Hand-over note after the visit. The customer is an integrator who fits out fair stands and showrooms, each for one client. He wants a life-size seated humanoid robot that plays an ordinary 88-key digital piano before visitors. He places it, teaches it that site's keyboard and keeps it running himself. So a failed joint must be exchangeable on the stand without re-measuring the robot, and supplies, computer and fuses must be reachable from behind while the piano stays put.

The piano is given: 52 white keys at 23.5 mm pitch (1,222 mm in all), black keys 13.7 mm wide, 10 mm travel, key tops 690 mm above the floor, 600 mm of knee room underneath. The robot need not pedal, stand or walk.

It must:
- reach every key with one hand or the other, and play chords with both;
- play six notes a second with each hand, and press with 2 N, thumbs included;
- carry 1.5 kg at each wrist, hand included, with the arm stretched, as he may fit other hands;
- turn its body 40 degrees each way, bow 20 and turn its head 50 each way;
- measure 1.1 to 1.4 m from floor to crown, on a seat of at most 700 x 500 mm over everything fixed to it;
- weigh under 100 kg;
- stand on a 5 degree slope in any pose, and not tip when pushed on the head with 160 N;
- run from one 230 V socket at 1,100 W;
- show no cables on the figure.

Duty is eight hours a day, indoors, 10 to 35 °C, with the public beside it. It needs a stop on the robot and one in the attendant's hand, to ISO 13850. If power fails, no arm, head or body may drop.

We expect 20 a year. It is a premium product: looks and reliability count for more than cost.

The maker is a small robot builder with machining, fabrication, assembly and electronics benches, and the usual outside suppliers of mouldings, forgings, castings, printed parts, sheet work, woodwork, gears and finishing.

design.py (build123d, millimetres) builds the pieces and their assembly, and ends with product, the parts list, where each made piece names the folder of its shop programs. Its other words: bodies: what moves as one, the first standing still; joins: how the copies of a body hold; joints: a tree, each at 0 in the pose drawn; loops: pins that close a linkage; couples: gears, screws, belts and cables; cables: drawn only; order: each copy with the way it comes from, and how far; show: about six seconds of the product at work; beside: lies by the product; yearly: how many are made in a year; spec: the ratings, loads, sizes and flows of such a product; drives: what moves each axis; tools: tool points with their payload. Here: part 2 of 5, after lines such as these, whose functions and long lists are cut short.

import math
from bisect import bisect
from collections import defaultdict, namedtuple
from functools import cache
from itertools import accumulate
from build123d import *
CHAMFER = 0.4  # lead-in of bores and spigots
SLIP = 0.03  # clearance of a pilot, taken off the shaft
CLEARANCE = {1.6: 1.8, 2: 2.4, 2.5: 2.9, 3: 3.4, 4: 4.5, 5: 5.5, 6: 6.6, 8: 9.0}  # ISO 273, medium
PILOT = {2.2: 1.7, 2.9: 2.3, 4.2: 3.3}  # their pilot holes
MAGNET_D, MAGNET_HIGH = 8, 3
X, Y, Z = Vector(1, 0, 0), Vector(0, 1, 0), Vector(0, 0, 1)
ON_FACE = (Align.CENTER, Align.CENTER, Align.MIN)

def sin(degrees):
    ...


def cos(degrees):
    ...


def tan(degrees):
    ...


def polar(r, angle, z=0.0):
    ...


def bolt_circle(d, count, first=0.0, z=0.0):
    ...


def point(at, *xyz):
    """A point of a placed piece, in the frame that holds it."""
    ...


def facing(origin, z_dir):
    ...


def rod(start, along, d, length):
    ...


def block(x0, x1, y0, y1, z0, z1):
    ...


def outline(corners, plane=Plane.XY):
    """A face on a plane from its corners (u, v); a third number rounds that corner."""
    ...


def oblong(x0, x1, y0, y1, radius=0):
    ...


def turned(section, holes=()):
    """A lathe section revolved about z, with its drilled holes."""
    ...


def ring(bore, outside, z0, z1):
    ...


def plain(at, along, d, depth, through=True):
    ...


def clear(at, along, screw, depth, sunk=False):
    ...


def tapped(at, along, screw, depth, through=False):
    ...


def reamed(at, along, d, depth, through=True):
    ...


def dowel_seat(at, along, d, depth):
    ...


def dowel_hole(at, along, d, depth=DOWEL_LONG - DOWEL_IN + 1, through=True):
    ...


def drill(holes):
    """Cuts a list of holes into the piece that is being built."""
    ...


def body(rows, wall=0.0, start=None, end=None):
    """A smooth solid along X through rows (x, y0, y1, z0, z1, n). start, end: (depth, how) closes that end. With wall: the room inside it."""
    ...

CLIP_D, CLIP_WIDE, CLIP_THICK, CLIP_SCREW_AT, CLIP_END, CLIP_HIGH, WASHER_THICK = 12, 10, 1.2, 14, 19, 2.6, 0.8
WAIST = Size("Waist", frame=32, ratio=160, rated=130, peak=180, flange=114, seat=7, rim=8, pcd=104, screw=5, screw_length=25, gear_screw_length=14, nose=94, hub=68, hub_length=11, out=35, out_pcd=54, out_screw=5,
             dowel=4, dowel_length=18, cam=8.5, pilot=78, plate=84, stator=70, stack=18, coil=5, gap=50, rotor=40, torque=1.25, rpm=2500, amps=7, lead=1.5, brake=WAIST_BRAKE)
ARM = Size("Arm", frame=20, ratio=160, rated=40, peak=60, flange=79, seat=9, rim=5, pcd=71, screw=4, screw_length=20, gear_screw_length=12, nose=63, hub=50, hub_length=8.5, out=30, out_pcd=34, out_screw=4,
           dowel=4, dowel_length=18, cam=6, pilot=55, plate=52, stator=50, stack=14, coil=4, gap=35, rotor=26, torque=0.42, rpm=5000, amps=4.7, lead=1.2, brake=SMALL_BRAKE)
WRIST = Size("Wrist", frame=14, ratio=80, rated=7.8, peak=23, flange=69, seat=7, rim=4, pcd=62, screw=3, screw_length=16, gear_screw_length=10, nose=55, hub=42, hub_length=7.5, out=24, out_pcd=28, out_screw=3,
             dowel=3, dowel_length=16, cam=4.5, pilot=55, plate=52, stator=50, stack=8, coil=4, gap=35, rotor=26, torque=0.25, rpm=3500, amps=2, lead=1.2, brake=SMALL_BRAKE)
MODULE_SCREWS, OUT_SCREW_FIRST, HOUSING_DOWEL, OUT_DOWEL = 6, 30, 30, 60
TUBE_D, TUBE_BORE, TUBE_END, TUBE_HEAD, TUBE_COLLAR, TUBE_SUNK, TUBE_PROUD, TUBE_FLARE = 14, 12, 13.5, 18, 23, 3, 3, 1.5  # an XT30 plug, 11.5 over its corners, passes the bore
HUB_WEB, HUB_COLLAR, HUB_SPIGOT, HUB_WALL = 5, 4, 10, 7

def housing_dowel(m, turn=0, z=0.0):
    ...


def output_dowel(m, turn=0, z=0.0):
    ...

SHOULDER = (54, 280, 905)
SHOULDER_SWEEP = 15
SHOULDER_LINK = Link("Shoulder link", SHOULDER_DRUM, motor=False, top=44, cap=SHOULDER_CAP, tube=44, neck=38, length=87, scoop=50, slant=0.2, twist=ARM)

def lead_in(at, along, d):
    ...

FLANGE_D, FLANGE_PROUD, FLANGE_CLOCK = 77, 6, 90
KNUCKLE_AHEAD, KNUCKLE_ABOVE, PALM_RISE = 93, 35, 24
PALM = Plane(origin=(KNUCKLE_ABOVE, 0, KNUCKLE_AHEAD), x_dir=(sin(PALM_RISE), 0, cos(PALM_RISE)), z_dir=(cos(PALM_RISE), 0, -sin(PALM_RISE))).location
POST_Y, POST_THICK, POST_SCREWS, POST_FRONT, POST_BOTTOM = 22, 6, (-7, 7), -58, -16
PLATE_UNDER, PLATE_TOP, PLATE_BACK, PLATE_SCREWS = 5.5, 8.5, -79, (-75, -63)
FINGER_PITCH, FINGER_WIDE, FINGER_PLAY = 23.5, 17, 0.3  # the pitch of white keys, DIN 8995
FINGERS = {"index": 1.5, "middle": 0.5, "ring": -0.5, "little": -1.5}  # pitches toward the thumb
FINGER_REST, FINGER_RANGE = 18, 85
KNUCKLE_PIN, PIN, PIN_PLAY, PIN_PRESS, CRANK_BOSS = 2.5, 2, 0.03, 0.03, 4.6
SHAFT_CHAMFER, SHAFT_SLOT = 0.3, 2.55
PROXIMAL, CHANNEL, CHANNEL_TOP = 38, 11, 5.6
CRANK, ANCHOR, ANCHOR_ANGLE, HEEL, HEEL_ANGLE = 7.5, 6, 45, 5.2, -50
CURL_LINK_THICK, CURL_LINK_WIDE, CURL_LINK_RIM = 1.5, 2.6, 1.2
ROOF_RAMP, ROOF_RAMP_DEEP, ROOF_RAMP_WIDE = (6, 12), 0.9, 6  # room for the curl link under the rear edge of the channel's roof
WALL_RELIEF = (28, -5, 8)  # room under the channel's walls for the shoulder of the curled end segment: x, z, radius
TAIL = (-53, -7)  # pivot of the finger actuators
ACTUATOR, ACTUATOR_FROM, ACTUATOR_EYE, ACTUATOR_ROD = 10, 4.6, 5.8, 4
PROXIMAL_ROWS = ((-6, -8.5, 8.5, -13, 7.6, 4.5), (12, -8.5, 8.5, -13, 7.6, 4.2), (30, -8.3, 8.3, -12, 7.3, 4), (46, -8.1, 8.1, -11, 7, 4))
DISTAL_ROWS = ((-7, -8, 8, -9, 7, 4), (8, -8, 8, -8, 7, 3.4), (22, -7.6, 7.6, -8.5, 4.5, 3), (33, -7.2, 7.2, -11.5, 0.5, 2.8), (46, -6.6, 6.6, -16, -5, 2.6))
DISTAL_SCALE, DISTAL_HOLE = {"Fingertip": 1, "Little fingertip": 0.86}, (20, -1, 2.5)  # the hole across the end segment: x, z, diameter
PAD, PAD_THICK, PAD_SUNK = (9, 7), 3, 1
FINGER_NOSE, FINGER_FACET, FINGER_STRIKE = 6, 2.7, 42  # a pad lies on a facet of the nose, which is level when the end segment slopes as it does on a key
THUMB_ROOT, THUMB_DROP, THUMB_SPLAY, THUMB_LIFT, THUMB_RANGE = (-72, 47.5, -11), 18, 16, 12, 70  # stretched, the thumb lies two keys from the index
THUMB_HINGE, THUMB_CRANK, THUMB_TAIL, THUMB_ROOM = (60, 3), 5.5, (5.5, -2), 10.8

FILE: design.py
THUMB_ROWS = ((-11, -10.5, 10.5, -9.5, 9.5, 2.6), (30, -10.5, 10.5, -9.5, 9.5, 2.6), (68, -10, 10, -9.3, 9.3, 2.6))
THUMB_TIP_ROWS = ((-6, -13, 7, -9.3, 9.3, 2.6), (25, -12.3, 6.3, -8.5, 8.5, 2.5), (52, -11, 5, -7, 7, 2.4), (75, -10.5, 4.5, -6, 6, 2.3))
THUMB_NOSE, THUMB_FACET, THUMB_STRIKE = 9, 6, 6
THUMB_HUB, THUMB_HUB_LONG, THUMB_BOSS_D, THUMB_LEAD = 10, 9, 18, (14, 6)  # the lead's plug passes its hole
SERVO_D, SERVO_LONG, SERVO_SCREWS, SERVO_SHAFT, SERVO_FLAT, SERVO_REACH = 16, 36, 5.5, 5, 1.5, 15.5
PALM_ROWS = ((-108, -30, 30, -24, 32, 2.2), (-88, -33, 33, -27, 30, 2.5), (-62, -42.5, 42.5, -27, 24, 3.2), (-36, -47, 47, -22, 19.5, 4.2), (-10.5, -47.5, 47.5, -16, 13.5, 5))
PALM_WALL, PALM_SPLIT, PALM_SCREWS = 1.6, 2, ((-16, FINGER_PITCH), (-16, -FINGER_PITCH), (-59, 0))
THUMB_RELIEF, THUMB_RELIEF_ROUND = (-17, 36, -7), 3  # room for the lifted and curled thumb under the palm's front corner: x, y, z
PALM_SIDE_SCREW, PALM_SIDE_BOSS = (-24, 45), 5  # holds each side of the hand's back to the frame: x, y under its head
HAND_BOARD, HAND_BOARD_AT, HAND_BOARD_THICK, HAND_BOARD_SCREWS, HAND_SPACER = (30, 74), -36, 1, 13, 2
HAND_BOARD_RESTS = (-48, 27)  # two more spacers bear the push on its sockets
THERMAL_PAD, THERMAL_PAD_AT = 20, (-33, 26)  # one under each converter leads its heat into the palm frame
FINGER_SOCKETS, THUMB_SOCKETS, HAND_PLUG_Y = (-29, -13, -5, 29), {-1: -21, 1: 21}, 8  # along the board's rear edge


def on_wrist(above, ahead):
    """A point (x, z) of the palm frame from its place on the wrist's axis."""
    p = point(PALM.inverse(), above, 0, ahead)
    return p.X, p.Z


def side_view(corners, y0, y1):
    """A prism across y from an outline (x, z)."""
    return Solid.extrude(Pos(0, y0, 0) * outline(corners, Plane.XZ), Y * (y1 - y0))


def across(x, z, d, half):
    return rod((x, -half, z), Y, d, 2 * half)


def hand_flange_section():
    return [(TUBE_HEAD / 2, 0, CHAMFER), (FLANGE_D / 2, 0, CHAMFER), (FLANGE_D / 2, FLANGE_PROUD, 1.5), (TUBE_HEAD / 2, FLANGE_PROUD, 1)]


def hand_flange_holes():
    return [*(clear(p, Z, 3, FLANGE_PROUD) for p in bolt_circle(WRIST.out_pcd, MODULE_SCREWS)), dowel_hole(output_dowel(WRIST, FLANGE_CLOCK), Z, WRIST.dowel, FLANGE_PROUD),
            *(clear((x, s * POST_Y, 0), Z, 3, FLANGE_PROUD, True) for x in POST_SCREWS for s in (-1, 1))]


@cache
def make_hand_flange():
    return turned(hand_flange_section(), hand_flange_holes())


def palm_post_holes():
    """The post lies flat: its x and y are the palm's x and z."""
    x, _, z = THUMB_ROOT
    return [*(tapped((*on_wrist(a, FLANGE_PROUD), POST_THICK / 2), polar(1, -PALM_RISE), 3, 7.2) for a in POST_SCREWS),
            *(tapped((a, PLATE_UNDER, POST_THICK / 2), -Y, 2.5, 6) for a in PLATE_SCREWS),
            *(clear((x + s * SERVO_SCREWS, z, face), along, 2, POST_THICK, True) for s in (-1, 1) for face, along in ((POST_THICK, -Z), (0, Z)))]


@cache
def make_palm_post():
    x, _, z = THUMB_ROOT
    with BuildPart() as post:
        extrude(outline([on_wrist(-13, FLANGE_PROUD), (-86, POST_BOTTOM), (POST_FRONT - 3, POST_BOTTOM, 2), (POST_FRONT, -8), (POST_FRONT, PLATE_UNDER),
                         (PLATE_BACK - 3.5, PLATE_UNDER, 3), (PLATE_BACK - 3.5, 12), on_wrist(12, FLANGE_PROUD)]), POST_THICK)
        with BuildSketch():  # the thumb servo's shaft drops into this slot
            with Locations((x, z - 5)):
                SlotCenterToCenter(10, SERVO_SHAFT + 0.6, rotation=90)
        extrude(amount=POST_THICK, mode=Mode.SUBTRACT)
        drill(palm_post_holes())
    return post.part


def lug_spans(gap, outside):
    """The lugs that stand between and beside four gaps at the fingers' pitch."""
    edges = [-outside, *(k * FINGER_PITCH + s * gap / 2 for k in sorted(FINGERS.values()) for s in (-1, 1)), outside]
    return list(zip(edges[::2], edges[1::2]))


KNUCKLE_HALF, KNUCKLE_FRONT, TAIL_HALF, TAIL_BOTTOM, LUG = 46.5, 7.5, 40.5, -10.5, 4
KNUCKLE_LUGS = lug_spans(FINGER_WIDE + 2 * FINGER_PLAY, KNUCKLE_HALF)
TAIL_LUGS = [(y0, y1) for y0, y1 in lug_spans(ACTUATOR_EYE + 2 * FINGER_PLAY, TAIL_HALF) if y0 * y1 > 0]


def palm_frame_outline():
    """With a bay for the wrist cable, and one for each finger."""
    back, bay, corner = POST_Y + 4, 14, 3
    half = [(PLATE_BACK + 16, bay, 4), (PLATE_BACK, bay), (PLATE_BACK, back), (POST_FRONT - 6, back, 4), (TAIL[0] - LUG, TAIL_HALF), (-16, TAIL_HALF, 4), (-7, KNUCKLE_HALF)]
    front = [c for y0, y1 in KNUCKLE_LUGS for c in ((0, y0, corner), (KNUCKLE_FRONT, y0), (KNUCKLE_FRONT, y1), (0, y1, corner))][1:-1]
    return outline([*[(x, -y, *r) for x, y, *r in half], *front, *half[::-1]], Plane.XY.offset(PLATE_UNDER))


def shaft_holes():
    """From each side, in line through two lugs."""
    anchor = polar(ANCHOR, ANCHOR_ANGLE)
    rows = ((0, 0, KNUCKLE_LUGS), (anchor.X, anchor.Y, KNUCKLE_LUGS), (*TAIL, TAIL_LUGS))
    return [reamed((x, s * lugs[-1][1], z), Y * -s, KNUCKLE_PIN + PIN_PLAY, lugs[-1][1] - lugs[-2][0]) for x, z, lugs in rows for s in (-1, 1)]


def shaft_slots():
    """No reamer reaches the middle lug: it takes the knuckle shaft in a slot from below, and the anchor shaft in one from above. Each: x, floor, mouth."""
    anchor = polar(ANCHOR, ANCHOR_ANGLE)
    return [(0, SHAFT_SLOT / 2, -LUG), (anchor.X, anchor.Y - SHAFT_SLOT / 2, PLATE_TOP)]


def palm_side(y):
    return PALM_SIDE_SCREW[0], y, (PLATE_UNDER + PLATE_TOP) / 2


def palm_side_holes():
    return [tapped(palm_side(s * TAIL_HALF), Y * -s, 1.6, 4.5) for s in (-1, 1)]


def palm_frame_holes():
    thick = PLATE_TOP - PLATE_UNDER
    top = lambda x, y: (x, y, PLATE_TOP)
    return [*(clear(top(x, s * POST_Y), -Z, 2.5, thick) for x in PLATE_SCREWS for s in (-1, 1)), *(plain(top(x, y), -Z, 2.6, thick) for x, y in PALM_SCREWS),
            *(tapped(top(HAND_BOARD_AT, s * HAND_BOARD_SCREWS), -Z, 2, thick, True) for s in (-1, 1)), *shaft_holes(), *palm_side_holes()]


@cache
def make_palm_frame():
    """A plate with two rows of lugs: at the knuckles, and at the actuators' tails.."""
    with BuildPart() as frame:
        extrude(palm_frame_outline(), PLATE_TOP - PLATE_UNDER)
        add([block(-LUG, KNUCKLE_FRONT, y0, y1, -LUG, PLATE_UNDER) for y0, y1 in KNUCKLE_LUGS])
        add([block(TAIL[0] - LUG, TAIL[0] + LUG, y0, y1, TAIL_BOTTOM, PLATE_UNDER) for y0, y1 in TAIL_LUGS])
        add([block(x - SHAFT_SLOT / 2, x + SHAFT_SLOT / 2, *KNUCKLE_LUGS[2], floor, mouth) for x, floor, mouth in shaft_slots()], mode=Mode.SUBTRACT)
        drill(palm_frame_holes())
    return frame.part


def shaft_section(length):
    return [(0, 0), (KNUCKLE_PIN / 2, 0, SHAFT_CHAMFER), (KNUCKLE_PIN / 2, length, SHAFT_CHAMFER), (0, length)]


@cache
def make_shaft(length):
    """Stainless rod, hardened and ground. It slides in by hand; a drop of retaining compound in the last lug holds it, and a punch frees it."""
    return turned(shaft_section(length))


def crank_pin():
    return polar(CRANK, FINGER_RANGE / 2 - 90)


def proximal_holes():
    crank, half = crank_pin(), FINGER_WIDE / 2
    return [reamed((0, -half, 0), Y, KNUCKLE_PIN + PIN_PLAY, FINGER_WIDE), *(reamed((x, -half, z), Y, PIN - PIN_PRESS, FINGER_WIDE) for x, z in ((crank.X, crank.Y), (PROXIMAL, 0)))]


@cache
def make_proximal():
    """First segment of a finger: a channel, open toward the palm."""
    half, crank = FINGER_WIDE / 2 + 1, crank_pin()
    with BuildPart() as finger:
        add(side_view([(0, 2.6), (6.4, 2.2), (6.6, 9), (PROXIMAL, 9), (PROXIMAL, -6), WALL_RELIEF, (18, -7), (8, -8.6), (2.2, -8.6, 2.8), (-1, -2)], -half, half))
        add([across(0, 0, 7.4, half), across(PROXIMAL, 0, 12, half)])
        add(body(PROXIMAL_ROWS), mode=Mode.INTERSECT)
        add([block(-9, PROXIMAL + 9, -CHANNEL / 2, CHANNEL / 2, -15, CHANNEL_TOP), block(PROXIMAL - 0.3, PROXIMAL + 9, -CHANNEL / 2, CHANNEL / 2, 0, 9)], mode=Mode.SUBTRACT)
        ramp = [(ROOF_RAMP[0], CHANNEL_TOP + ROOF_RAMP_DEEP), *((x, CHANNEL_TOP) for x in ROOF_RAMP)]
        add(side_view(ramp, -ROOF_RAMP_WIDE / 2, ROOF_RAMP_WIDE / 2), mode=Mode.SUBTRACT)
        add([rod((crank.X, s * (ACTUATOR_EYE / 2 + FINGER_PLAY), crank.Y), Y * s, CRANK_BOSS, 3) for s in (-1, 1)])  # they hold the crank pin close to the actuator's eye
        drill(proximal_holes())
    return finger.part


def distal_holes():
    heel, half = polar(HEEL, HEEL_ANGLE), CHANNEL / 2 - FINGER_PLAY
    return [reamed((0, -half, 0), Y, PIN + PIN_PLAY, 2 * half), reamed((heel.X, -half, heel.Y), Y, PIN - PIN_PRESS, 2 * half)]


def nose_seat(row, nose, facet, slope):
    """The floor of a pad's pocket under the dome that ends at a row; the pad lies along -z."""
    x, y0, y1, z0, z1, _ = row
    return Pos(x - nose, (y0 + y1) / 2, (z0 + z1) / 2) * Rot(0, -slope, 0) * Pos(0, 0, PAD_SUNK - facet)


def distal_rows(scale):
    return tuple((x * scale if x > 8 else x, *rest) for x, *rest in DISTAL_ROWS)


def pad_seat(scale):
    return nose_seat(distal_rows(scale)[-1], FINGER_NOSE, FINGER_FACET, FINGER_STRIKE) * Rot(0, 0, 90)


@cache
def make_pad(play=0.0):
    with BuildPart() as pad:
        with BuildSketch():
            SlotOverall(PAD[0] + play, PAD[1] + play)
        extrude(amount=-PAD_THICK)
    return pad.part


def pad_room(seat):
    """The facet, and the pocket in it."""
    return [seat * block(-14, 14, -14, 14, -PAD_SUNK, -9), seat * make_pad(0.4)]


@cache
def make_distal(scale):
    """Curved end segment of a finger, with a slotted tongue for the curl link."""
    heel, half, shoulder = polar(HEEL, HEEL_ANGLE), CHANNEL / 2 - FINGER_PLAY, 7.2
    with BuildPart() as tip:
        add(side_view([(0.2, 9), (0.2, 0), (0, -5.2), (heel.X, heel.Y - 2.6), (shoulder + 1, heel.Y - 3), (shoulder + 1, 9)], -half, half))
        add([across(0, 0, 10.4, half), block(shoulder, 60, -10, 10, -20, 10)])
        add(body(distal_rows(scale), end=(FINGER_NOSE, "dome")), mode=Mode.INTERSECT)
        slot = CURL_LINK_THICK / 2 + FINGER_PLAY
        add([block(-9, shoulder - 0.6, -slot, slot, -15, 2), across(DISTAL_HOLE[0] * scale, *DISTAL_HOLE[1:], 10), *pad_room(pad_seat(scale))], mode=Mode.SUBTRACT)
        drill(distal_holes())
    return tip.part


def curl_link_length():
    return (polar(ANCHOR, ANCHOR_ANGLE) - (X * PROXIMAL + polar(HEEL, HEEL_ANGLE))).length


def curl(flexion):
    """How far the link turns the end segment when the finger is flexed so far."""
    reach = polar(ANCHOR, ANCHOR_ANGLE + flexion) - X * PROXIMAL
    opening = math.degrees(math.acos((reach.length**2 + HEEL**2 - curl_link_length() ** 2) / (2 * reach.length * HEEL)))
    return HEEL_ANGLE - (math.degrees(math.atan2(reach.Y, reach.X)) + opening - 360)


def curl_link_eyes():
    return [(0, KNUCKLE_PIN), (curl_link_length(), PIN)]


def curl_link_holes():
    return [reamed((x, 0, CURL_LINK_THICK), -Z, pin + PIN_PLAY, CURL_LINK_THICK) for x, pin in curl_link_eyes()]


@cache
def make_curl_link():
    with BuildPart() as link:
        with BuildSketch():
            Rectangle(curl_link_length(), CURL_LINK_WIDE, align=(Align.MIN, Align.CENTER))
            for x, pin in curl_link_eyes():
                with Locations((x, 0)):
                    Circle(pin / 2 + CURL_LINK_RIM)
        extrude(amount=CURL_LINK_THICK)
        drill(curl_link_holes())
    return link.part


@cache
def make_actuator_case(unit):
    """Motor, gears, screw and driver in one case; origin on the tail's eye."""
    with BuildPart() as case:
        extrude(outline(oblong(-ACTUATOR / 2, ACTUATOR / 2, -ACTUATOR / 2, unit.top, 1.5), Plane.YZ.offset(ACTUATOR_FROM)), unit.front - ACTUATOR_FROM)
        add([across(0, 0, 6, ACTUATOR_EYE / 2), block(0, ACTUATOR_FROM, -ACTUATOR_EYE / 2, ACTUATOR_EYE / 2, -3, 3)])
        add([across(0, 0, unit.pin + 0.05, ACTUATOR), rod((unit.front, 0, 0), -X, ACTUATOR_ROD + 0.05, unit.bore)], mode=Mode.SUBTRACT)
    return case.part


@cache
def make_actuator_rod(unit):
    """Origin on its eye."""
    with BuildPart() as push:
        add([across(0, 0, 4.6, ACTUATOR_EYE / 2), rod((-1.6, 0, 0), -X, ACTUATOR_ROD, unit.rod - 1.6)])
        add(across(0, 0, PIN + 0.05, ACTUATOR), mode=Mode.SUBTRACT)
    return push.part


def servo_holes():
    return [tapped((s * SERVO_SCREWS, 0, 0), -Z, 2, 5) for s in (-1, 1)]


@cache
def make_thumb_servo():
    """Origin on its front face, the shaft along +z."""
    return turned([(0, -SERVO_LONG), (SERVO_D / 2, -SERVO_LONG, 0.5), (SERVO_D / 2, 0), (SERVO_SHAFT / 2 + 0.02, 0), (SERVO_SHAFT / 2 + 0.02, -8), (0, -8)], servo_holes())


@cache
def make_thumb_servo_shaft():
    with BuildPart() as shaft:
        add(rod((0, 0, -8), Z, SERVO_SHAFT, SERVO_REACH + 8))
        add([block(s * SERVO_FLAT, s * 5, -5, 5, POST_THICK + 0.5, 20) for s in (-1, 1)], mode=Mode.SUBTRACT)
    return shaft.part


SPLAYED = Rot(0, 0, THUMB_SPLAY)
THUMB_BOSS = POST_Y + POST_THICK / 2 + 1 - THUMB_ROOT[1]
THUMB_HUB_SLOT = (2 * SERVO_FLAT + SLIP, SERVO_SHAFT + SLIP)


def thumb_hub_holes():
    return [tapped((-THUMB_HUB / 2, 0, THUMB_HUB_LONG / 2), X, 3, (THUMB_HUB - THUMB_HUB_SLOT[0]) / 2, True)]


@cache
def make_thumb_hub():
    """Steel, bonded into the thumb: it takes the flats of the servo's shaft and the set screw, and gives the torque to the nylon over four wide faces."""
    with BuildPart() as hub:
        Box(THUMB_HUB, THUMB_HUB, THUMB_HUB_LONG, align=ON_FACE)
        Box(*THUMB_HUB_SLOT, THUMB_HUB_LONG, align=ON_FACE, mode=Mode.SUBTRACT)
        drill(thumb_hub_holes())
    return hub.part


def thumb_crank_pin():
    return polar(THUMB_CRANK, THUMB_RANGE / 2 - 90)


def thumb_holes():
    return [reamed(point(SPLAYED, x, y, 10), -Z, PIN - PIN_PRESS, 20) for x, y in (THUMB_HINGE, THUMB_TAIL)]


@cache
def make_thumb():
    """First segment: a tube that holds the flexing actuator. The left one is the right one turned over."""
    (hx, hy), half, gape, pocket = THUMB_HINGE, THUMB_ROOM / 2, tan(THUMB_RANGE / 2), THUMB_HUB / 2 + 0.1
    with BuildPart() as thumb:
        extrude(outline([(-20, -20), (hx - 0.3 - (hy + 20) * gape, -20), (hx - 0.3, hy), (hx - 0.3, 20), (-20, 20)]), 12, both=True)
        add(rod((hx, hy, -12), Z, 11, 24))
        add(body(THUMB_ROWS, start=(9, "dome")), mode=Mode.INTERSECT)
        add([block(THUMB_TAIL[0] - 3.6, hx + 9, THUMB_TAIL[1] - half - 0.4, THUMB_TAIL[1] + half + 0.4, -half, half), rod((hx, hy, -half), Z, 9.8, THUMB_ROOM),
             block(hx - 0.3, hx + 9, 0, 12, -half, half)], mode=Mode.SUBTRACT)
        add(rod((THUMB_LEAD[0], 0, 0), -Y, THUMB_LEAD[1], 14), mode=Mode.SUBTRACT)
    with BuildPart() as root:
        add(SPLAYED * thumb.part)
        add(rod((0, THUMB_BOSS, 0), Y, THUMB_BOSS_D, THUMB_TAIL[1] - half - 0.1 - THUMB_BOSS))
        add(block(-pocket, pocket, THUMB_BOSS, THUMB_BOSS + THUMB_HUB_LONG, -pocket, pocket), mode=Mode.SUBTRACT)
        drill([*thumb_holes(), clear((0, THUMB_BOSS + THUMB_HUB_LONG / 2, 0), -X, 3, THUMB_BOSS_D / 2)])
    return root.part


def thumb_tip_holes():
    crank, half = thumb_crank_pin(), THUMB_ROOM / 2 - FINGER_PLAY
    return [reamed((0, 0, half), -Z, PIN + PIN_PLAY, 2 * half), reamed((crank.X, crank.Y, 10), -Z, PIN - PIN_PRESS, 20)]


def thumb_pad_seat(side):
    x, y0, y1, *rest = THUMB_TIP_ROWS[-1]
    return Rot(90 + 90 * side, 0, 0) * nose_seat((x, -side * y0, -side * y1, *rest), THUMB_NOSE, THUMB_FACET, THUMB_STRIKE)


@cache
def make_thumb_tip(side):
    """End segment; origin on its hinge. Only the pad's seat tells left from right."""
    crank, half, gape = thumb_crank_pin(), THUMB_ROOM / 2 - FINGER_PLAY, tan(THUMB_RANGE / 2)
    with BuildPart() as tip:
        extrude(outline([(90, -20), (90, 20), (0.3, 20), (0.3, 0), (0.3 + 20 * gape, -20)]), 12, both=True)
        add([rod((0, 0, s * half), Z * s, 11.6, 10) for s in (-1, 1)], mode=Mode.SUBTRACT)
        add(body(THUMB_TIP_ROWS, end=(THUMB_NOSE, "dome")), mode=Mode.INTERSECT)
        add([rod((0, 0, -half), Z, 9, 2 * half), rod((crank.X, crank.Y, -half), Z, 5.2, 2 * half)])
        slot = ACTUATOR_EYE / 2 + FINGER_PLAY
        add(block(-9, crank.X + 3.6, -15, -1.9, -slot, slot), mode=Mode.SUBTRACT)
        add(pad_room(thumb_pad_seat(side)), mode=Mode.SUBTRACT)
        drill(thumb_tip_holes())
    return tip.part


@cache
def palm_skin(wall=0.0):
    x, z = on_wrist(0, FLANGE_PROUD + 0.5 - 2 * bool(wall))
    return body(PALM_ROWS, wall).split(Plane(origin=(x, 0, z), z_dir=(cos(PALM_RISE), 0, -sin(PALM_RISE))))


def thumb_room(side):
    """What the thumb sweeps beside the palm."""
    x, y, z = THUMB_ROOT
    cone = turned([(0, THUMB_BOSS - 1), (THUMB_BOSS_D / 2 + 1, THUMB_BOSS - 1), (THUMB_BOSS_D / 2 + 1, -17), (13, -17), (45, -13 + 32 * tan(THUMB_SPLAY)), (45, 20), (0, 20)])
    return (facing((x, -side * y, z), Y * -side) * cone) & block(x - 13.5, 0, -80, 80, -80, PALM_SPLIT)


def thumb_tip_room(side):
    x, y, z = THUMB_RELIEF
    return side_view(oblong(x, 0, -30, z, THUMB_RELIEF_ROUND), -side * y, -side * 80)


@cache
def make_hand_back():
    with BuildPart() as cover:
        add(palm_skin())
        add(palm_skin(PALM_WALL).cut(*[rod((x, y, PLATE_TOP), Z, 5, 30) for x, y in PALM_SCREWS]), mode=Mode.SUBTRACT)
        split(bisect_by=Plane.XY.offset(PALM_SPLIT))
        drill([plain((x, y, PLATE_TOP), Z, PILOT[2.2], 5, False) for x, y in PALM_SCREWS])
        for s in (-1, 1):
            add(rod(palm_side(s * TAIL_HALF), Y * s, PALM_SIDE_BOSS, 10) & palm_skin(PALM_WALL / 2))
            drill([clear(palm_side(s * TAIL_HALF), Y * s, 1.6, PALM_SIDE_SCREW[1] - TAIL_HALF), plain(palm_side(s * PALM_SIDE_SCREW[1]), Y * s, 3.4, 5)])
    return cover.part


PALM_FOOT = 2  # under the heads of the palm cover's screws


@cache
def make_palm_cover(side):
    with BuildPart() as cover:
        add(palm_skin())
        add(palm_skin(PALM_WALL), mode=Mode.SUBTRACT)
        split(bisect_by=Plane.XY.offset(PALM_SPLIT), keep=Keep.BOTTOM)
        add([rod((x, y, PLATE_UNDER), -Z, 7, 40) & palm_skin(PALM_WALL / 2) for x, y in PALM_SCREWS])
        add([thumb_room(side), thumb_tip_room(side)], mode=Mode.SUBTRACT)
        drill([hole for x, y in PALM_SCREWS for hole in (plain((x, y, PLATE_UNDER), -Z, 2.6, PALM_FOOT), plain((x, y, PLATE_UNDER - PALM_FOOT), -Z, 4.8, 40))])
    return cover.part


@cache
def make_hand_board():
    with BuildPart() as board:
        with BuildSketch():
            RectangleRounded(*HAND_BOARD, 2)
            with Locations((0, HAND_BOARD_SCREWS), (0, -HAND_BOARD_SCREWS)):
                Circle(2.2 / 2, mode=Mode.SUBTRACT)
        extrude(amount=HAND_BOARD_THICK)
    return board.part


@cache
def make_thermal_pad():
    """Pressed to the spacers' height with the board. Putty does not spring back, so that the board's ends stay flat."""
    with BuildPart() as pad:
        Box(THERMAL_PAD, THERMAL_PAD, HAND_SPACER, align=ON_FACE)
    return pad.part


@cache
def make_spacer(bore, outside, length):
    return turned(ring(bore, outside, 0, length))


# ---------------------------------------------------------------- seat

SEAT_X, SEAT_HALF, SEAT_TOP, SEAT_GAP = (-180, 205), 300, 405, 10
PANEL, REBATE, SEAT_ROUND = 12, 5, 4
SEAT_TUBE, SEAT_WALL, SEAT_CORNER, GLIDE, LOW_RAIL = 25, 2, 4, 6, 40
FRAME_PLAY = 4  # between the hood and the welded frame, which holds its sizes within 3
FRAME_X, FRAME_HALF, FRAME_TOP = (SEAT_X[0] + PANEL, SEAT_X[1] - PANEL - FRAME_PLAY), SEAT_HALF - PANEL - FRAME_PLAY, SEAT_TOP - PANEL
CROSS_BAR, SEAT_BOLTS = (40, 10), ((-75, 80), (62, 30))
TRAY_HALF, TRAY_THICK, SEAT_HOLE = 230, 5, 70
BALLAST, BALLAST_AT = (100, 40), (-90, 42)  # keeps it standing on a slope of 9 degrees with waist and arms stretched forward
BALLAST_ROUND = 2  # the bar's rolled edges
FLOOR_ANCHORS, FLOOR_ANCHOR_HOLE = (-55, 244), 11  # where the public can push it, two M10 floor anchors hold the ballast down; they are reached with the back panel off
PANEL_SCREW_Z, PANEL_SCREW_HOLE, VENT, VENT_Z = (100, 330), 5, (240, 8), (320, 338, 356)
SLEEVE = (8.4, 16)  # steel sleeves carry the bolts' preload past the plywood
PANEL_AT, WINDOW, FASCIA, FASCIA_THICK = 135, (190, 70), (220, 100), 2
STOP_AT, STOP_HOLE, INLET_AT, INLET_HOLE, FASCIA_STUD = -35, 22.3, 30, (47.5, 28), (-5, -24)
SOCKETS, SOCKET_HOLE, SOCKET_TAIL = {"Pendant": -78, "Network": 78}, 16.2, 15
PENDANT, PENDANT_AT, PENDANT_STOP, PENDANT_RESET = (68, 106, 53), (-260, 215), 18, -28
Unit = namedtuple("Unit", "name size at bought grams finish")  # at: the place of each copy
SEAT_UNITS = (
    Unit("Drive supply", (127, 295, 41), ((100, 0),), "enclosed power supply 230 V to 48 V 1000 W, 21 A, with fan", 1950, "aluminium"),
    Unit("Computer supply", (82, 99, 30), ((-40, 140),), "enclosed power supply 230 V to 12 V 60 W, 5 A", 250, "aluminium"),
    Unit("Safety relay", (100, 23, 90), ((-35, -175),), "two-channel safety relay 12 V with monitored reset button, feedback loop, one instant output and two delayed 0.5 s", 190, "yellow plastic"),
    Unit("Contactor", (70, 45, 75), ((-35, -95), (-122, -125)), "two-pole DC contactor 48 V 40 A with mirror contact, coil 12 V", 320, "grey plastic"),
    Unit("Braking resistor", (60, 60, 30), ((-35, 15),), "shunt regulator 54 V with braking resistor 100 W", 280, "gold anodised"),
    Unit("Circuit breaker", (80, 18, 70), ((100, -198),), "DC circuit breaker 60 V 25 A, on a foot", 130, "white plastic"),
    Unit("Inrush limiter", (60, 36, 30), ((-122, -197),), "DC inrush limiter 48 V 30 A, precharge resistor 10 ohm with timed bypass", 90, "black plastic"))
UNIT_EAR, UNIT_FOOT = 14, 2
EARTH_STUD, LUG_THICK, LUG_BARREL, LUG_END, LOCK_WASHER = (-125, 90), 0.8, 4, 11.8, 0.9


def unit_screws(unit):
    return [Vector(0, s * (unit.size[1] + UNIT_EAR) / 2, UNIT_FOOT) for s in (-1, 1)]


@cache
def make_unit(unit):
    """A bought case with a foot at each end."""
    long, wide, high = unit.size
    with BuildPart() as case:
        Box(long, wide, high, align=ON_FACE)
        fillet(case.edges().filter_by(Axis.Z), 2)
        Box(min(long, 30), wide + 2 * UNIT_EAR, UNIT_FOOT, align=ON_FACE)
        drill([clear(p, -Z, 4, UNIT_FOOT) for p in unit_screws(unit)])
    return case.part


@cache
def make_earth_lug():
    """Crimp ring terminal M4; the wire leaves along +x."""
    with BuildPart() as lug:
        with BuildSketch():
            Circle(8.5 / 2)
            Rectangle(7.6, 3.4, align=(Align.MIN, Align.CENTER))
            Circle(4.3 / 2, mode=Mode.SUBTRACT)
        extrude(amount=LUG_THICK)
        with BuildSketch(Plane.YZ.offset(LUG_END)):
            with Locations((0, LUG_BARREL / 2)):
                Circle(LUG_BARREL / 2)
                Circle(LUG_BARREL / 2 - LUG_THICK, mode=Mode.SUBTRACT)
        extrude(amount=-4.8)
    return lug.part


@cache
def box_tube(size, wall, corner, length):
    with BuildPart() as tube:
        with BuildSketch(Plane.YZ):
            RectangleRounded(size, size, corner)
            RectangleRounded(size - 2 * wall, size - 2 * wall, corner - wall, mode=Mode.SUBTRACT)
        extrude(amount=length)
    return tube.part


SEAT_TUBES = {"Seat leg": FRAME_TOP - GLIDE, "Seat long rail": 2 * (FRAME_HALF - SEAT_TUBE), "Seat short rail": FRAME_X[1] - FRAME_X[0] - 2 * SEAT_TUBE}


def seat_tube_vent(name):
    return [plain((SEAT_TUBES[name] / 2, 0, -SEAT_TUBE / 2), Z, 4, SEAT_WALL)]


def seat_tube_pilots(name):
    """For the back panel's screws; they are drilled in the welded frame."""
    return [plain((z - GLIDE, 0, SEAT_TUBE / 2), -Z, PILOT[4.2], SEAT_WALL) for z in PANEL_SCREW_Z if name == "Seat leg"]


@cache
def make_seat_tube(name):
    with BuildPart() as tube:
        add(box_tube(SEAT_TUBE, SEAT_WALL, SEAT_CORNER, SEAT_TUBES[name]))
        drill(seat_tube_vent(name) + seat_tube_pilots(name))
    return tube.part


def cross_bar_holes():
    """Both bars are drilled in the welded frame, through one jig that lies against the rear legs."""
    return [tapped((FRAME_HALF - SEAT_TUBE + s * y, 0, CROSS_BAR[1] / 2), -Z, 8, CROSS_BAR[1], True) for _, y in SEAT_BOLTS for s in (-1, 1)]


@cache
def make_cross_bar():
    with BuildPart() as bar:
        Box(SEAT_TUBES["Seat long rail"], *CROSS_BAR, align=(Align.MIN, Align.CENTER, Align.CENTER))
        drill(cross_bar_holes())
    return bar.part

def ballast_holes():
    x, y = FLOOR_ANCHORS
    return [plain((FRAME_HALF - SEAT_TUBE + s * y, BALLAST_AT[0] - x, BALLAST[1] / 2), -Z, FLOOR_ANCHOR_HOLE, BALLAST[1]) for s in (-1, 1)]


@cache
def make_ballast():
    with BuildPart() as bar:
        Box(SEAT_TUBES["Seat long rail"], *BALLAST, align=(Align.MIN, Align.CENTER, Align.CENTER))
        fillet(bar.edges().filter_by(Axis.X), BALLAST_ROUND)
        drill(ballast_holes())
    return bar.part


@cache
def make_glide():
    with BuildPart() as glide:
        for inset, high in ((0, GLIDE), (SEAT_WALL, GLIDE + 12)):
            with BuildSketch():
                RectangleRounded(SEAT_TUBE - 2 * inset, SEAT_TUBE - 2 * inset, SEAT_CORNER - inset)
            extrude(amount=high)
    return glide.part


def tray_holes():
    spots = [Vector(*at) + p - Z * UNIT_FOOT for unit in SEAT_UNITS for at in unit.at for p in unit_screws(unit)] + [Vector(*EARTH_STUD)]
    return [tapped(p + Z * TRAY_THICK, -Z, 4, TRAY_THICK, True) for p in spots]


def seat(x, y, d, thick):
    """Cuts a bore for a pilot that comes from above."""
    add([rod((x, y, 0), Z, d, thick), lead_in((x, y, thick), -Z, d)], mode=Mode.SUBTRACT)


def flat_plate(corners, thick, holes=(), windows=(), bores=(), seats=()):
    """A plate on z = 0. windows: outlines; bores and seats: (x, y, diameter)."""
    with BuildPart() as plate:
        extrude(outline(corners), thick)
        for window in windows:
            extrude(outline(window), thick, mode=Mode.SUBTRACT)
        for x, y, d in bores:
            add(rod((x, y, 0), Z, d, thick), mode=Mode.SUBTRACT)
        for x, y, d in seats:
            seat(x, y, d, thick)
        drill(holes)
    return plate.part


@cache
def make_tray():
    return flat_plate(oblong(FRAME_X[0] + 8, FRAME_X[1] - 8, -TRAY_HALF, TRAY_HALF, 5), TRAY_THICK, tray_holes())


def seat_top_holes():
    return [plain((x, s * y, PANEL), -Z, SLEEVE[1] + 0.5, PANEL) for x, y in SEAT_BOLTS for s in (-1, 1)]


@cache
def make_seat_top():
    with BuildPart() as top:
        add(flat_plate(oblong(*SEAT_X, -SEAT_HALF, SEAT_HALF), PANEL, seat_top_holes(), bores=[(0, 0, SEAT_HOLE)]))
        fillet(top.faces().sort_by(Axis.Z)[-1].outer_wire().edges(), SEAT_ROUND)
        with BuildSketch():  # rebate for the sides
            with Locations((sum(SEAT_X) / 2, 0)):
                Rectangle(SEAT_X[1] - SEAT_X[0], 2 * SEAT_HALF)
                Rectangle(SEAT_X[1] - SEAT_X[0] - 2 * PANEL, 2 * (SEAT_HALF - PANEL), mode=Mode.SUBTRACT)
        extrude(amount=REBATE, mode=Mode.SUBTRACT)
    return top.part


PANEL_HIGH = FRAME_TOP + REBATE - SEAT_GAP


def fascia_screws():
    return [(s * (FASCIA[0] / 2 - 7), t * (FASCIA[1] / 2 - 7)) for s in (-1, 1) for t in (-1, 1)]


def panel_screws():
    return [(s * (FRAME_HALF - SEAT_TUBE / 2), z - SEAT_GAP) for s in (-1, 1) for z in PANEL_SCREW_Z]


def back_panel_holes():
    return [*(plain((x, PANEL_AT - SEAT_GAP + y, PANEL), -Z, 2, PANEL) for x, y in fascia_screws()), *(plain((x, y, PANEL), -Z, PANEL_SCREW_HOLE, PANEL) for x, y in panel_screws())]


@cache
def make_seat_panel(back):
    """Front or back, inside face up, with a rebate at each end. The back unscrews; air comes in under the panels and leaves by its vents."""
    middle = PANEL_AT - SEAT_GAP
    with BuildPart() as panel:
        add(flat_plate(oblong(-SEAT_HALF, SEAT_HALF, 0, PANEL_HIGH), PANEL, back_panel_holes() * back,
                       [oblong(-WINDOW[0] / 2, WINDOW[0] / 2, middle - WINDOW[1] / 2, middle + WINDOW[1] / 2, 8)] * back))
        add([block(s * SEAT_HALF, s * (SEAT_HALF - PANEL), 0, PANEL_HIGH, PANEL - REBATE, PANEL) for s in (-1, 1)], mode=Mode.SUBTRACT)
        if back:
            with BuildSketch():
                with Locations(*[(0, z - SEAT_GAP) for z in VENT_Z]):
                    SlotOverall(*VENT)
            extrude(amount=PANEL, mode=Mode.SUBTRACT)
    return panel.part


@cache
def make_seat_side():
    half = (SEAT_X[1] - SEAT_X[0]) / 2 - PANEL + REBATE
    return flat_plate(oblong(-half, half, 0, PANEL_HIGH), PANEL)


@cache
def make_fascia():
    """Carries the stop button (22.3 hole, IEC 60947), the mains inlet (IEC 60320 C14), two M12 sockets (16.2 holes, IEC 61076) and its own earth stud, round which it stays bare."""
    return flat_plate(oblong(-FASCIA[0] / 2, FASCIA[0] / 2, -FASCIA[1] / 2, FASCIA[1] / 2, 5), FASCIA_THICK, windows=[oblong(INLET_AT - INLET_HOLE[0] / 2, INLET_AT + INLET_HOLE[0] / 2, -INLET_HOLE[1] / 2, INLET_HOLE[1] / 2)],
                      bores=[(STOP_AT, 0, STOP_HOLE), (*FASCIA_STUD, CLEARANCE[4]), *((x, 0, SOCKET_HOLE) for x in SOCKETS.values()), *((x, y, 3.4) for x, y in fascia_screws())])


@cache
def make_stop_button():
    return turned([(0, 32), (20, 32, 4), (20, 20), (11, 16), (11, 8), (14.5, 8), (14.5, 0), (11, 0), (11, -FASCIA_THICK - 1), (0, -FASCIA_THICK - 1)])


@cache
def make_stop_contacts():
    with BuildPart() as contacts:
        add(block(-15, 15, -20, 20, -FASCIA_THICK, -44))
        add(rod((0, 0, 0), -Z, 22, FASCIA_THICK + 1), mode=Mode.SUBTRACT)
    return contacts.part


def socket_thread(male, z0, z1):
    return [{"male": male, "d": 16, "pitch": 1.5, "from": [0, 0, z0], "to": [0, 0, z1]}]


@cache
def make_socket():
    """M12 panel socket on an M16 thread; its contacts are left out"""
    return turned([(0, 3.5), (4.2, 3.5), (4.2, -5), (6, -5), (6, 4), (10, 4, 0.4), (10, 0), (8, 0), (8, -SOCKET_TAIL), (0, -SOCKET_TAIL)])


@cache
def make_socket_nut():
    with BuildPart() as nut:
        with BuildSketch():
            RegularPolygon(19 / 2, 6, major_radius=False)
            Circle(8, mode=Mode.SUBTRACT)
        extrude(amount=-3)
    return nut.part


@cache
def make_pendant():
    """The attendant holds it, or stands it on the piano."""
    with BuildPart() as case:
        Box(*PENDANT, align=ON_FACE)
        fillet(case.edges().filter_by(Axis.Z), 8)
        fillet(case.faces().sort_by(Axis.Z)[-1].edges(), 3)
        drill([plain((0, y, PENDANT[2]), -Z, STOP_HOLE, FASCIA_THICK + 1.5) for y in (PENDANT_STOP, PENDANT_RESET)])
    return case.part


@cache
def make_reset_button():
    return turned([(0, 9), (11, 9), (11, 10), (14.5, 10, 1), (14.5, 0), (11, 0), (11, -FASCIA_THICK - 1), (0, -FASCIA_THICK - 1)])


@cache
def make_inlet():
    long, wide = INLET_HOLE[0] - 0.2, INLET_HOLE[1] - 0.2
    with BuildPart() as inlet:
        add([block(-long / 2 - 1.5, long / 2 + 1.5, -wide / 2 - 1.5, wide / 2 + 1.5, 0, 2.5), block(-long / 2, long / 2, -wide / 2, wide / 2, -24, 0)])
        add([side_view([(s * long / 2, -FASCIA_THICK), (s * (long / 2 + 0.6), -FASCIA_THICK), (s * long / 2, -9)], -5, 5) for s in (-1, 1)])  # snap catches
        add(block(-20, -3, -12, 12, -14, 3), mode=Mode.SUBTRACT)
        add(block(7, 18, -9, 9, 2, 5.5))  # rocker
    return inlet.part


# ---------------------------------------------------------------- pelvis, waist, torso and neck frames

BASE_X, BASE_HALF, BASE_THICK, BASE_BORE, BASE_EDGE_SCREW, BASE_FRONT_SCREW = (-95, 76), 100, 12, 84, 60, (68, 12)
STAND_D, STAND_HIGH, STAND_PCD, STAND_SPIGOT = 118, 61, 98, 3
YAW_SEAT = SEAT_TOP + BASE_THICK + STAND_HIGH
WAIST_Z, NECK_X, NECK_Z = 590, -9, 1092
NOD_AHEAD = 15  # the head nods about an axis before the neck's middle, so that the turned chin passes over the neck cover
HIP, HIP_SPLAY, THIGH_SLOPE = (112, 497), 4, 2
THIGH_BAR, SHIN_BAR, THIGH_BAR_X, KNEE = 25, 20, (16, 467), 452
HIP_PLATE_X, HIP_PLATE_THICK, HIP_BOLTS, HIP_FOOT_SCREWS = (18, 68), 12, (30, 56), (27, 59)
SHIN_BAR_X, THIGH_POSTS, SHIN_POSTS = (-15, 285), (190, 370), (130, 270)
FRAME_THICK, BEAM_THICK, BRACKET_THICK, SPINE_THICK = 10, 8, 12, 15
SPINE_SCREWS, CLIP_Z = (-40, -20, 20, 40), 678
FLOOR_Z, LOWER_BEAM_Z, UPPER_BEAM_Z = 690, 852, 948
CHEST_X, SIDE_PLATE_Y, EDGE_SCREWS = 55, 81, (-38, 0, 38)
BRACKET_HALF, BRACKET_TOP, BRACKET_FOOT_SCREWS, BRACKET_TOP_SCREWS = 42, 17, (-32, 0, 32), (-8, 8)
TRUNK_HOLE, BACK_SCREW_Z, CHEST_SCREWS = 16, 832, ((-10, 712), (10, 835))
FRAME_DOWEL, SPINE_DOWELS, FLOOR_DOWELS, BEAM_DOWELS, BRACKET_DOWELS = 4, (-30, 30), (-19, 19), (-25, 25), (-16, 16)
COMPUTER = Unit("Computer", (96, 96, 40), ((0, -10),), "fanless real-time computer 12 V 15 W, four CAN ports, stop input, USB 3, Ethernet, Wi-Fi and Bluetooth MIDI", 450, "black anodised")
POWER_BOARD, POWER_BOARD_SCREWS, POWER_SPACER = (80, 96), (35, 43), 6
COLLAR_SCREWS = [(NECK_X + s * 30, t * 52) for s in (-1, 1) for t in (-1, 1)]
Yoke = namedtuple("Yoke", "module high ahead foot thick stem arch screw screw_at screw_length")  # ahead: of the yaw axis; foot: diameter, thickness; arch: width, height
WAIST_YOKE = Yoke(WAIST, WAIST_Z - YAW_SEAT - WAIST.out, ahead=0, foot=(88, 8), thick=15, stem=42, arch=(22, 28), screw=6, screw_at=(-35, -19, 19, 35), screw_length=20)
NECK_YOKE = Yoke(WRIST, NECK_Z - UPPER_BEAM_Z - BEAM_THICK - WRIST.out, ahead=NOD_AHEAD, foot=(44, 6), thick=8, stem=21, arch=(16, 24), screw=4, screw_at=(-15, 15), screw_length=16)
HEAD_POST_THICK, DECK_Z, DECK_THICK, DECK_X, DECK_HALF, DECK_SCREWS = 6, 88, 6, (-34, 62), 42, (-12, 12)
HELMET_SCREWS, CAMERA, CAMERA_X, CAMERA_SCREWS = [(x, 18) for x in (-18, 30)], (25, 90, 25), 49, 22.5
LAMP_TERMINAL, LAMP_TERMINAL_AT = (18, 20, 9), (-22, 0)


def hip_frame(side):
    return Pos(0, side * HIP[0], HIP[1]) * Rot(0, 0, side * HIP_SPLAY)


def thigh_frame(side):
    return hip_frame(side) * Rot(0, THIGH_SLOPE, 0)


def hip_plate_y(side):
    return -side * (SHIN_BAR / 2 + THIGH_BAR + HIP_PLATE_THICK / 2)


def hip_foot_screws(side):
    return [point(hip_frame(side), x, hip_plate_y(side), SEAT_TOP - HIP[1]) for x in HIP_FOOT_SCREWS]


def pelvis_front_screws(z):
    return [(BASE_FRONT_SCREW[0], s * BASE_FRONT_SCREW[1], z) for s in (-1, 1)]


def base_plate_holes():
    return [*(clear((x, s * y, 0), Z, 8, BASE_THICK) for x, y in SEAT_BOLTS for s in (-1, 1)),
            *(clear(p, Z, 6, BASE_THICK, True) for p in bolt_circle(STAND_PCD, 4, 45)),
            *(clear(p - Z * SEAT_TOP, Z, 6, BASE_THICK, True) for s in (-1, 1) for p in hip_foot_screws(s)),
            *(tapped((BASE_X[0], s * BASE_EDGE_SCREW, BASE_THICK / 2), X, 4, 10) for s in (-1, 1)), *(tapped(p, Z, 4, BASE_THICK, True) for p in pelvis_front_screws(0))]


@cache
def make_base_plate():
    return flat_plate(oblong(*BASE_X, -BASE_HALF, BASE_HALF, 22), BASE_THICK, base_plate_holes(), seats=[(0, 0, BASE_BORE)])


def stand_section():
    spigot = (BASE_BORE - SLIP) / 2
    return [(WAIST.pilot / 2, -STAND_SPIGOT, CHAMFER), (spigot, -STAND_SPIGOT, CHAMFER), (spigot, 0), (STAND_D / 2, 0, 1), (STAND_D / 2, STAND_HIGH, 1), (WAIST.pilot / 2, STAND_HIGH, CHAMFER)]


def stand_holes():
    return [*(tapped(p, Z, 6, 15) for p in bolt_circle(STAND_PCD, 4, 45)), *(tapped(p, -Z, WAIST.screw, 12) for p in bolt_circle(WAIST.pcd, MODULE_SCREWS, 0, STAND_HIGH)),
            dowel_hole(housing_dowel(WAIST, z=STAND_HIGH), -Z, WAIST.dowel, through=False)]


@cache
def make_stand():
    return turned(stand_section(), stand_holes())


def hip_plate_holes():
    foot = SEAT_TOP + BASE_THICK - HIP[1]
    return [*(tapped((x * cos(THIGH_SLOPE), -x * sin(THIGH_SLOPE), HIP_PLATE_THICK), -Z, 8, HIP_PLATE_THICK, True) for x in HIP_BOLTS),
            *(tapped((x, foot, HIP_PLATE_THICK / 2), Y, 6, 15) for x in HIP_FOOT_SCREWS)]


@cache
def make_hip_plate():
    foot = SEAT_TOP + BASE_THICK - HIP[1]
    return flat_plate([(HIP_PLATE_X[0], foot), (HIP_PLATE_X[1], foot), (HIP_PLATE_X[1], 14, 8), (HIP_PLATE_X[0], 14, 8)], HIP_PLATE_THICK, hip_plate_holes())


def thigh_bar_holes():
    start, half = THIGH_BAR_X[0], THIGH_BAR / 2
    return [*(clear((x - start, -half, 0), Y, 8, THIGH_BAR) for x in (*HIP_BOLTS, KNEE)), *(tapped((x - start, 0, -half), Z, 4, 8) for x in THIGH_POSTS)]


@cache
def make_thigh_bar():
    with BuildPart() as bar:
        Box(THIGH_BAR_X[1] - THIGH_BAR_X[0], THIGH_BAR, THIGH_BAR, align=(Align.MIN, Align.CENTER, Align.CENTER))
        drill(thigh_bar_holes())
    return bar.part


def shin_bar_holes():
    start, half = SHIN_BAR_X[0], SHIN_BAR / 2
    return [clear((-start, -half, 0), Y, 8, SHIN_BAR), *(tapped((x - start, 0, -half), Z, 4, 8) for x in SHIN_POSTS)]


@cache
def make_shin_bar():
    with BuildPart() as bar:
        Box(SHIN_BAR_X[1] - SHIN_BAR_X[0], SHIN_BAR, SHIN_BAR, align=(Align.MIN, Align.CENTER, Align.CENTER))
        drill(shin_bar_holes())
    return bar.part


def yoke_foot_section(yoke):
    d, thick = yoke.foot
    return [(TUBE_HEAD / 2, 0, CHAMFER), (d / 2, 0, CHAMFER), (d / 2, thick, CHAMFER), (TUBE_HEAD / 2, thick, 1)]


def yoke_foot_holes(yoke):
    m, thick = yoke.module, yoke.foot[1]
    return [*(clear(p, Z, m.out_screw, thick) for p in bolt_circle(m.out_pcd, MODULE_SCREWS, OUT_SCREW_FIRST)), dowel_hole(output_dowel(m), Z, m.dowel, thick),
            *(clear((x, 0, 0), Z, yoke.screw, thick, True) for x in yoke.screw_at)]


@cache
def make_yoke_foot(yoke):
    return turned(yoke_foot_section(yoke), yoke_foot_holes(yoke))


def yoke_seat(yoke):
    return -yoke.ahead, yoke.high


def yoke_holes(yoke):
    m, foot, centre = yoke.module, yoke.foot[1], Vector(yoke_seat(yoke))
    return [*(tapped(p + centre, -Z, m.screw, yoke.thick, True) for p in bolt_circle(m.pcd, MODULE_SCREWS, 0, yoke.thick)), dowel_hole(housing_dowel(m, z=yoke.thick) + centre, -Z, m.dowel, yoke.thick),
            *edge_holes(yoke.screw_at, foot, Y, yoke.thick, yoke.screw, yoke.screw_length - foot + 2)]


@cache
def make_yoke(yoke):
    """Stands on the foot of a yaw output and holds a pitch module; the cable leaves through its arch. It lies flat."""
    m, foot, half = yoke.module, yoke.foot[1], yoke.arch[0] / 2
    with BuildPart() as bracket:
        with BuildSketch() as shape:
            add(outline(oblong(-yoke.stem, yoke.stem, foot, yoke.high)))
            with Locations(yoke_seat(yoke)):
                Circle(m.flange / 2 + 2)
            fillet([v for v in shape.vertices() if v.Y > yoke.arch[1] and abs(abs(v.X) - yoke.stem) < 0.01], 12)
            add(outline([(-half, foot), (-half, yoke.arch[1], 6), (half, yoke.arch[1], 6), (half, foot)]), mode=Mode.SUBTRACT)
        extrude(amount=yoke.thick)
        seat(*yoke_seat(yoke), m.pilot, yoke.thick)
        drill(yoke_holes(yoke))
    return bracket.part


def output_holes(m, thick):
    """In an upright plate whose top face looks at the output."""
    return [*(clear(p, -Z, m.out_screw, thick) for p in bolt_circle(m.out_pcd, MODULE_SCREWS, 0, thick)), dowel_hole(polar(m.out_pcd / 2, 90 - OUT_DOWEL, thick), -Z, m.dowel, thick)]


def edge_holes(spots, y, along, thick, screw=5, depth=14):
    return [tapped((x, y, thick / 2), along, screw, depth) for x in spots]


def edge_dowels(spots, y, along, thick):
    return [dowel_hole((x, y, thick / 2), along, FRAME_DOWEL, through=False) for x in spots]


def spine_holes():
    return [*output_holes(WAIST, SPINE_THICK), *edge_holes(SPINE_SCREWS, FLOOR_Z - WAIST_Z, -Y, SPINE_THICK, 6), *edge_dowels(SPINE_DOWELS, FLOOR_Z - WAIST_Z, -Y, SPINE_THICK),
            tapped((CLIP_SCREW_AT, CLIP_Z - WAIST_Z, SPINE_THICK), -Z, 4, SPINE_THICK, True)]


@cache
def make_spine():
    top, r = FLOOR_Z - WAIST_Z, WAIST.hub / 2
    return flat_plate([(-r, -r, r - 4), (r, -r, r - 4), (r, 30, 40), (CHEST_X - 7, top - 22, 20), (CHEST_X - 7, top), (7 - CHEST_X, top), (7 - CHEST_X, top - 22, 20), (-r, 30, 40)], SPINE_THICK, spine_holes(),
                      [oblong(-20, 20, 42, top - 24, 10)], seats=[(0, 0, TUBE_HEAD)])


SPINE_Y = WAIST_YOKE.thick / 2 + WAIST.out + SPINE_THICK / 2
TRUNK_Y = SPINE_Y + SPINE_THICK / 2 + CLIP_THICK + CLIP_D / 2


def spine_dowels(z):
    return [(x, SPINE_Y, z) for x in SPINE_DOWELS]


def side_dowels(spots, z):
    return [(x, s * SIDE_PLATE_Y, z) for x in spots for s in (-1, 1)]


def bracket_dowels(z):
    return [(*bracket_spot(s, x), z) for x in BRACKET_DOWELS for s in (-1, 1)]


def chest_floor_holes():
    return [*(clear((x, SPINE_Y, BEAM_THICK), -Z, 6, BEAM_THICK, True) for x in SPINE_SCREWS), *(clear((x, s * SIDE_PLATE_Y, BEAM_THICK), -Z, 5, BEAM_THICK) for x in EDGE_SCREWS for s in (-1, 1)),
            *(tapped(Vector(*COMPUTER.at[0], BEAM_THICK) + Vector(p.Y, p.X), -Z, 4, BEAM_THICK, True) for p in unit_screws(COMPUTER)),
            *(dowel_seat(p, -Z, FRAME_DOWEL, BEAM_THICK) for p in spine_dowels(BEAM_THICK) + side_dowels(FLOOR_DOWELS, BEAM_THICK))]


@cache
def make_chest_floor():
    half = SIDE_PLATE_Y + FRAME_THICK / 2
    return flat_plate(oblong(-CHEST_X - 8, CHEST_X + 8, -half, half, 10), BEAM_THICK, chest_floor_holes(), [oblong(-38, 38, -55, 25, 12)], [(0, TRUNK_Y, TRUNK_HOLE)])


SIDE_PLATE_HIGH = LOWER_BEAM_Z - FLOOR_Z - BEAM_THICK


def side_plate_holes():
    return [*edge_holes(EDGE_SCREWS, 0, Y, FRAME_THICK), *edge_holes(EDGE_SCREWS, SIDE_PLATE_HIGH, -Y, FRAME_THICK), tapped((-CHEST_X, BACK_SCREW_Z - FLOOR_Z - BEAM_THICK, FRAME_THICK / 2), X, 4, 9),
            *edge_dowels(FLOOR_DOWELS, 0, Y, FRAME_THICK), *edge_dowels(BEAM_DOWELS, SIDE_PLATE_HIGH, -Y, FRAME_THICK),
            *(tapped((x, z - FLOOR_Z - BEAM_THICK, FRAME_THICK), -Z, 4, FRAME_THICK, True) for x, z in CHEST_SCREWS)]


@cache
def make_side_plate():
    return flat_plate(oblong(-CHEST_X, CHEST_X, 0, SIDE_PLATE_HIGH), FRAME_THICK, side_plate_holes(), [oblong(-40, 40, 24, SIDE_PLATE_HIGH - 26, 14)])


def shoulder_frame(side):
    """On the shoulder's centre: z outward along the first axis, x forward."""
    return Pos(SHOULDER[0], side * SHOULDER[1], SHOULDER[2]) * Rot(0, 0, -side * SHOULDER_SWEEP) * Rot(-90 * side, 0, 0)


SHOULDER_SEAT = SHOULDER_LINK.length + HUB_COLLAR + ARM.out  # from the shoulder's centre in to the first module's flange


def bracket_spot(side, x, out=0.0):
    p = point(shoulder_frame(side), x, 0, out - SHOULDER_SEAT - BRACKET_THICK / 2)
    return p.X, p.Y


def shoulder_bracket_holes():
    foot, top = LOWER_BEAM_Z + BEAM_THICK - SHOULDER[2], UPPER_BEAM_Z - SHOULDER[2]
    return [*(tapped(p, -Z, ARM.screw, BRACKET_THICK, True) for p in bolt_circle(ARM.pcd, MODULE_SCREWS, 0, BRACKET_THICK)), dowel_hole(housing_dowel(ARM, 180, BRACKET_THICK), -Z, ARM.dowel, BRACKET_THICK),
            *edge_holes(BRACKET_FOOT_SCREWS, foot, Y, BRACKET_THICK, 5, 13.5), *edge_dowels(BRACKET_DOWELS, foot, Y, BRACKET_THICK), *edge_holes(BRACKET_TOP_SCREWS, top, -Y, BRACKET_THICK, 5, 10)]


@cache
def make_shoulder_bracket():
    foot, top = LOWER_BEAM_Z + BEAM_THICK - SHOULDER[2], UPPER_BEAM_Z - SHOULDER[2]
    return flat_plate([(-BRACKET_HALF, foot), (BRACKET_HALF, foot), (BRACKET_HALF, 20, 20), (BRACKET_TOP, top), (-BRACKET_TOP, top), (-BRACKET_HALF, 20, 20)], BRACKET_THICK, shoulder_bracket_holes(), seats=[(0, 0, ARM.pilot)])


def beam_outline(middle, half, end):
    left = [(middle[1], half, 20), (*bracket_spot(1, end, BRACKET_THICK / 2), 3), (*bracket_spot(1, -end, BRACKET_THICK / 2), 3), (middle[0], half, 20)]
    return left + [(x, -y, r) for x, y, r in left[::-1]]


def power_board_spots():
    return [(s * POWER_BOARD_SCREWS[0], t * POWER_BOARD_SCREWS[1]) for s in (-1, 1) for t in (-1, 1)]


def lower_beam_holes():
    return [*(clear((x, s * SIDE_PLATE_Y, 0), Z, 5, BEAM_THICK) for x in EDGE_SCREWS for s in (-1, 1)), *(clear((*bracket_spot(s, x), 0), Z, 5, BEAM_THICK) for x in BRACKET_FOOT_SCREWS for s in (-1, 1)),
            *(tapped((x, y, 0), Z, 3, BEAM_THICK, True) for x, y in power_board_spots()), *(dowel_seat(p, Z, FRAME_DOWEL, BEAM_THICK) for p in side_dowels(BEAM_DOWELS, 0) + bracket_dowels(0))]


@cache
def make_lower_beam():
    return flat_plate(beam_outline((-CHEST_X, CHEST_X + 5), 95, BRACKET_HALF - 4), BEAM_THICK, lower_beam_holes(), [oblong(-25, 25, -35, 35, 10)], [(0, s * TRUNK_Y, TRUNK_HOLE) for s in (-1, 1)])


def upper_beam_holes():
    return [*(tapped(p + X * NECK_X, -Z, WRIST.screw, BEAM_THICK, True) for p in bolt_circle(WRIST.pcd, MODULE_SCREWS, 0, BEAM_THICK)), dowel_hole(housing_dowel(WRIST, z=BEAM_THICK) + X * NECK_X, -Z, WRIST.dowel, BEAM_THICK),
            *(clear((*bracket_spot(s, x), BEAM_THICK), -Z, 5, BEAM_THICK, True) for x in BRACKET_TOP_SCREWS for s in (-1, 1)), *(tapped((x, y, BEAM_THICK), -Z, 3, BEAM_THICK, True) for x, y in COLLAR_SCREWS)]


@cache
def make_upper_beam():
    return flat_plate(beam_outline((NECK_X - 42, NECK_X + 45), 62, BRACKET_TOP), BEAM_THICK, upper_beam_holes(), seats=[(NECK_X, 0, WRIST.pilot)])


HEAD_POST_Y = NECK_YOKE.thick / 2 + WRIST.out + HEAD_POST_THICK / 2


def head_post_holes():
    return output_holes(WRIST, HEAD_POST_THICK) + edge_holes([x - NOD_AHEAD for x in DECK_SCREWS], DECK_Z, -Y, HEAD_POST_THICK, 3, 8)


@cache
def make_head_post():
    """Leans back from the pitch output to the deck."""
    r, middle = WRIST.hub / 2, -NOD_AHEAD / 2
    corners = [(-r, -r, r - 3), (r, -r, r - 3), (r, 0), (r - NOD_AHEAD, DECK_Z), (-r - NOD_AHEAD, DECK_Z), (-r, 0)]
    return flat_plate(corners, HEAD_POST_THICK, head_post_holes(), [oblong(middle - 11, middle + 11, 28, DECK_Z - 18, 8)], seats=[(0, 0, TUBE_HEAD)])


def deck_holes():
    return [*(clear((x, HEAD_POST_Y, DECK_THICK), -Z, 3, DECK_THICK, True) for x in DECK_SCREWS), *(clear((CAMERA_X, s * CAMERA_SCREWS, DECK_THICK), -Z, 3, DECK_THICK) for s in (-1, 1)),
            *(tapped((x, s * y, DECK_THICK), -Z, 3, DECK_THICK, True) for x, y in HELMET_SCREWS for s in (-1, 1)),
            *(plain((x, 0, DECK_THICK), -Z, MAGNET_D + 0.1, MAGNET_HIGH, False) for x, _ in HELMET_SCREWS)]


@cache
def make_head_deck():
    return flat_plate(oblong(*DECK_X, -DECK_HALF, DECK_HALF, 16), DECK_THICK, deck_holes())


def camera_holes():
    return [tapped((0, s * CAMERA_SCREWS, 0), -Z, 3, 5) for s in (-1, 1)]


@cache
def make_camera():
    deep, wide, high = CAMERA
    with BuildPart() as camera:
        with BuildSketch(Plane.YZ):
            with Locations((0, -high / 2)):
                RectangleRounded(wide, high, 10)
        extrude(amount=deep / 2, both=True)
        add([rod((deep / 2, y, -high / 2), -X, 9, 1) for y in (-28, 0, 28)], mode=Mode.SUBTRACT)
        drill(camera_holes())
    return camera.part
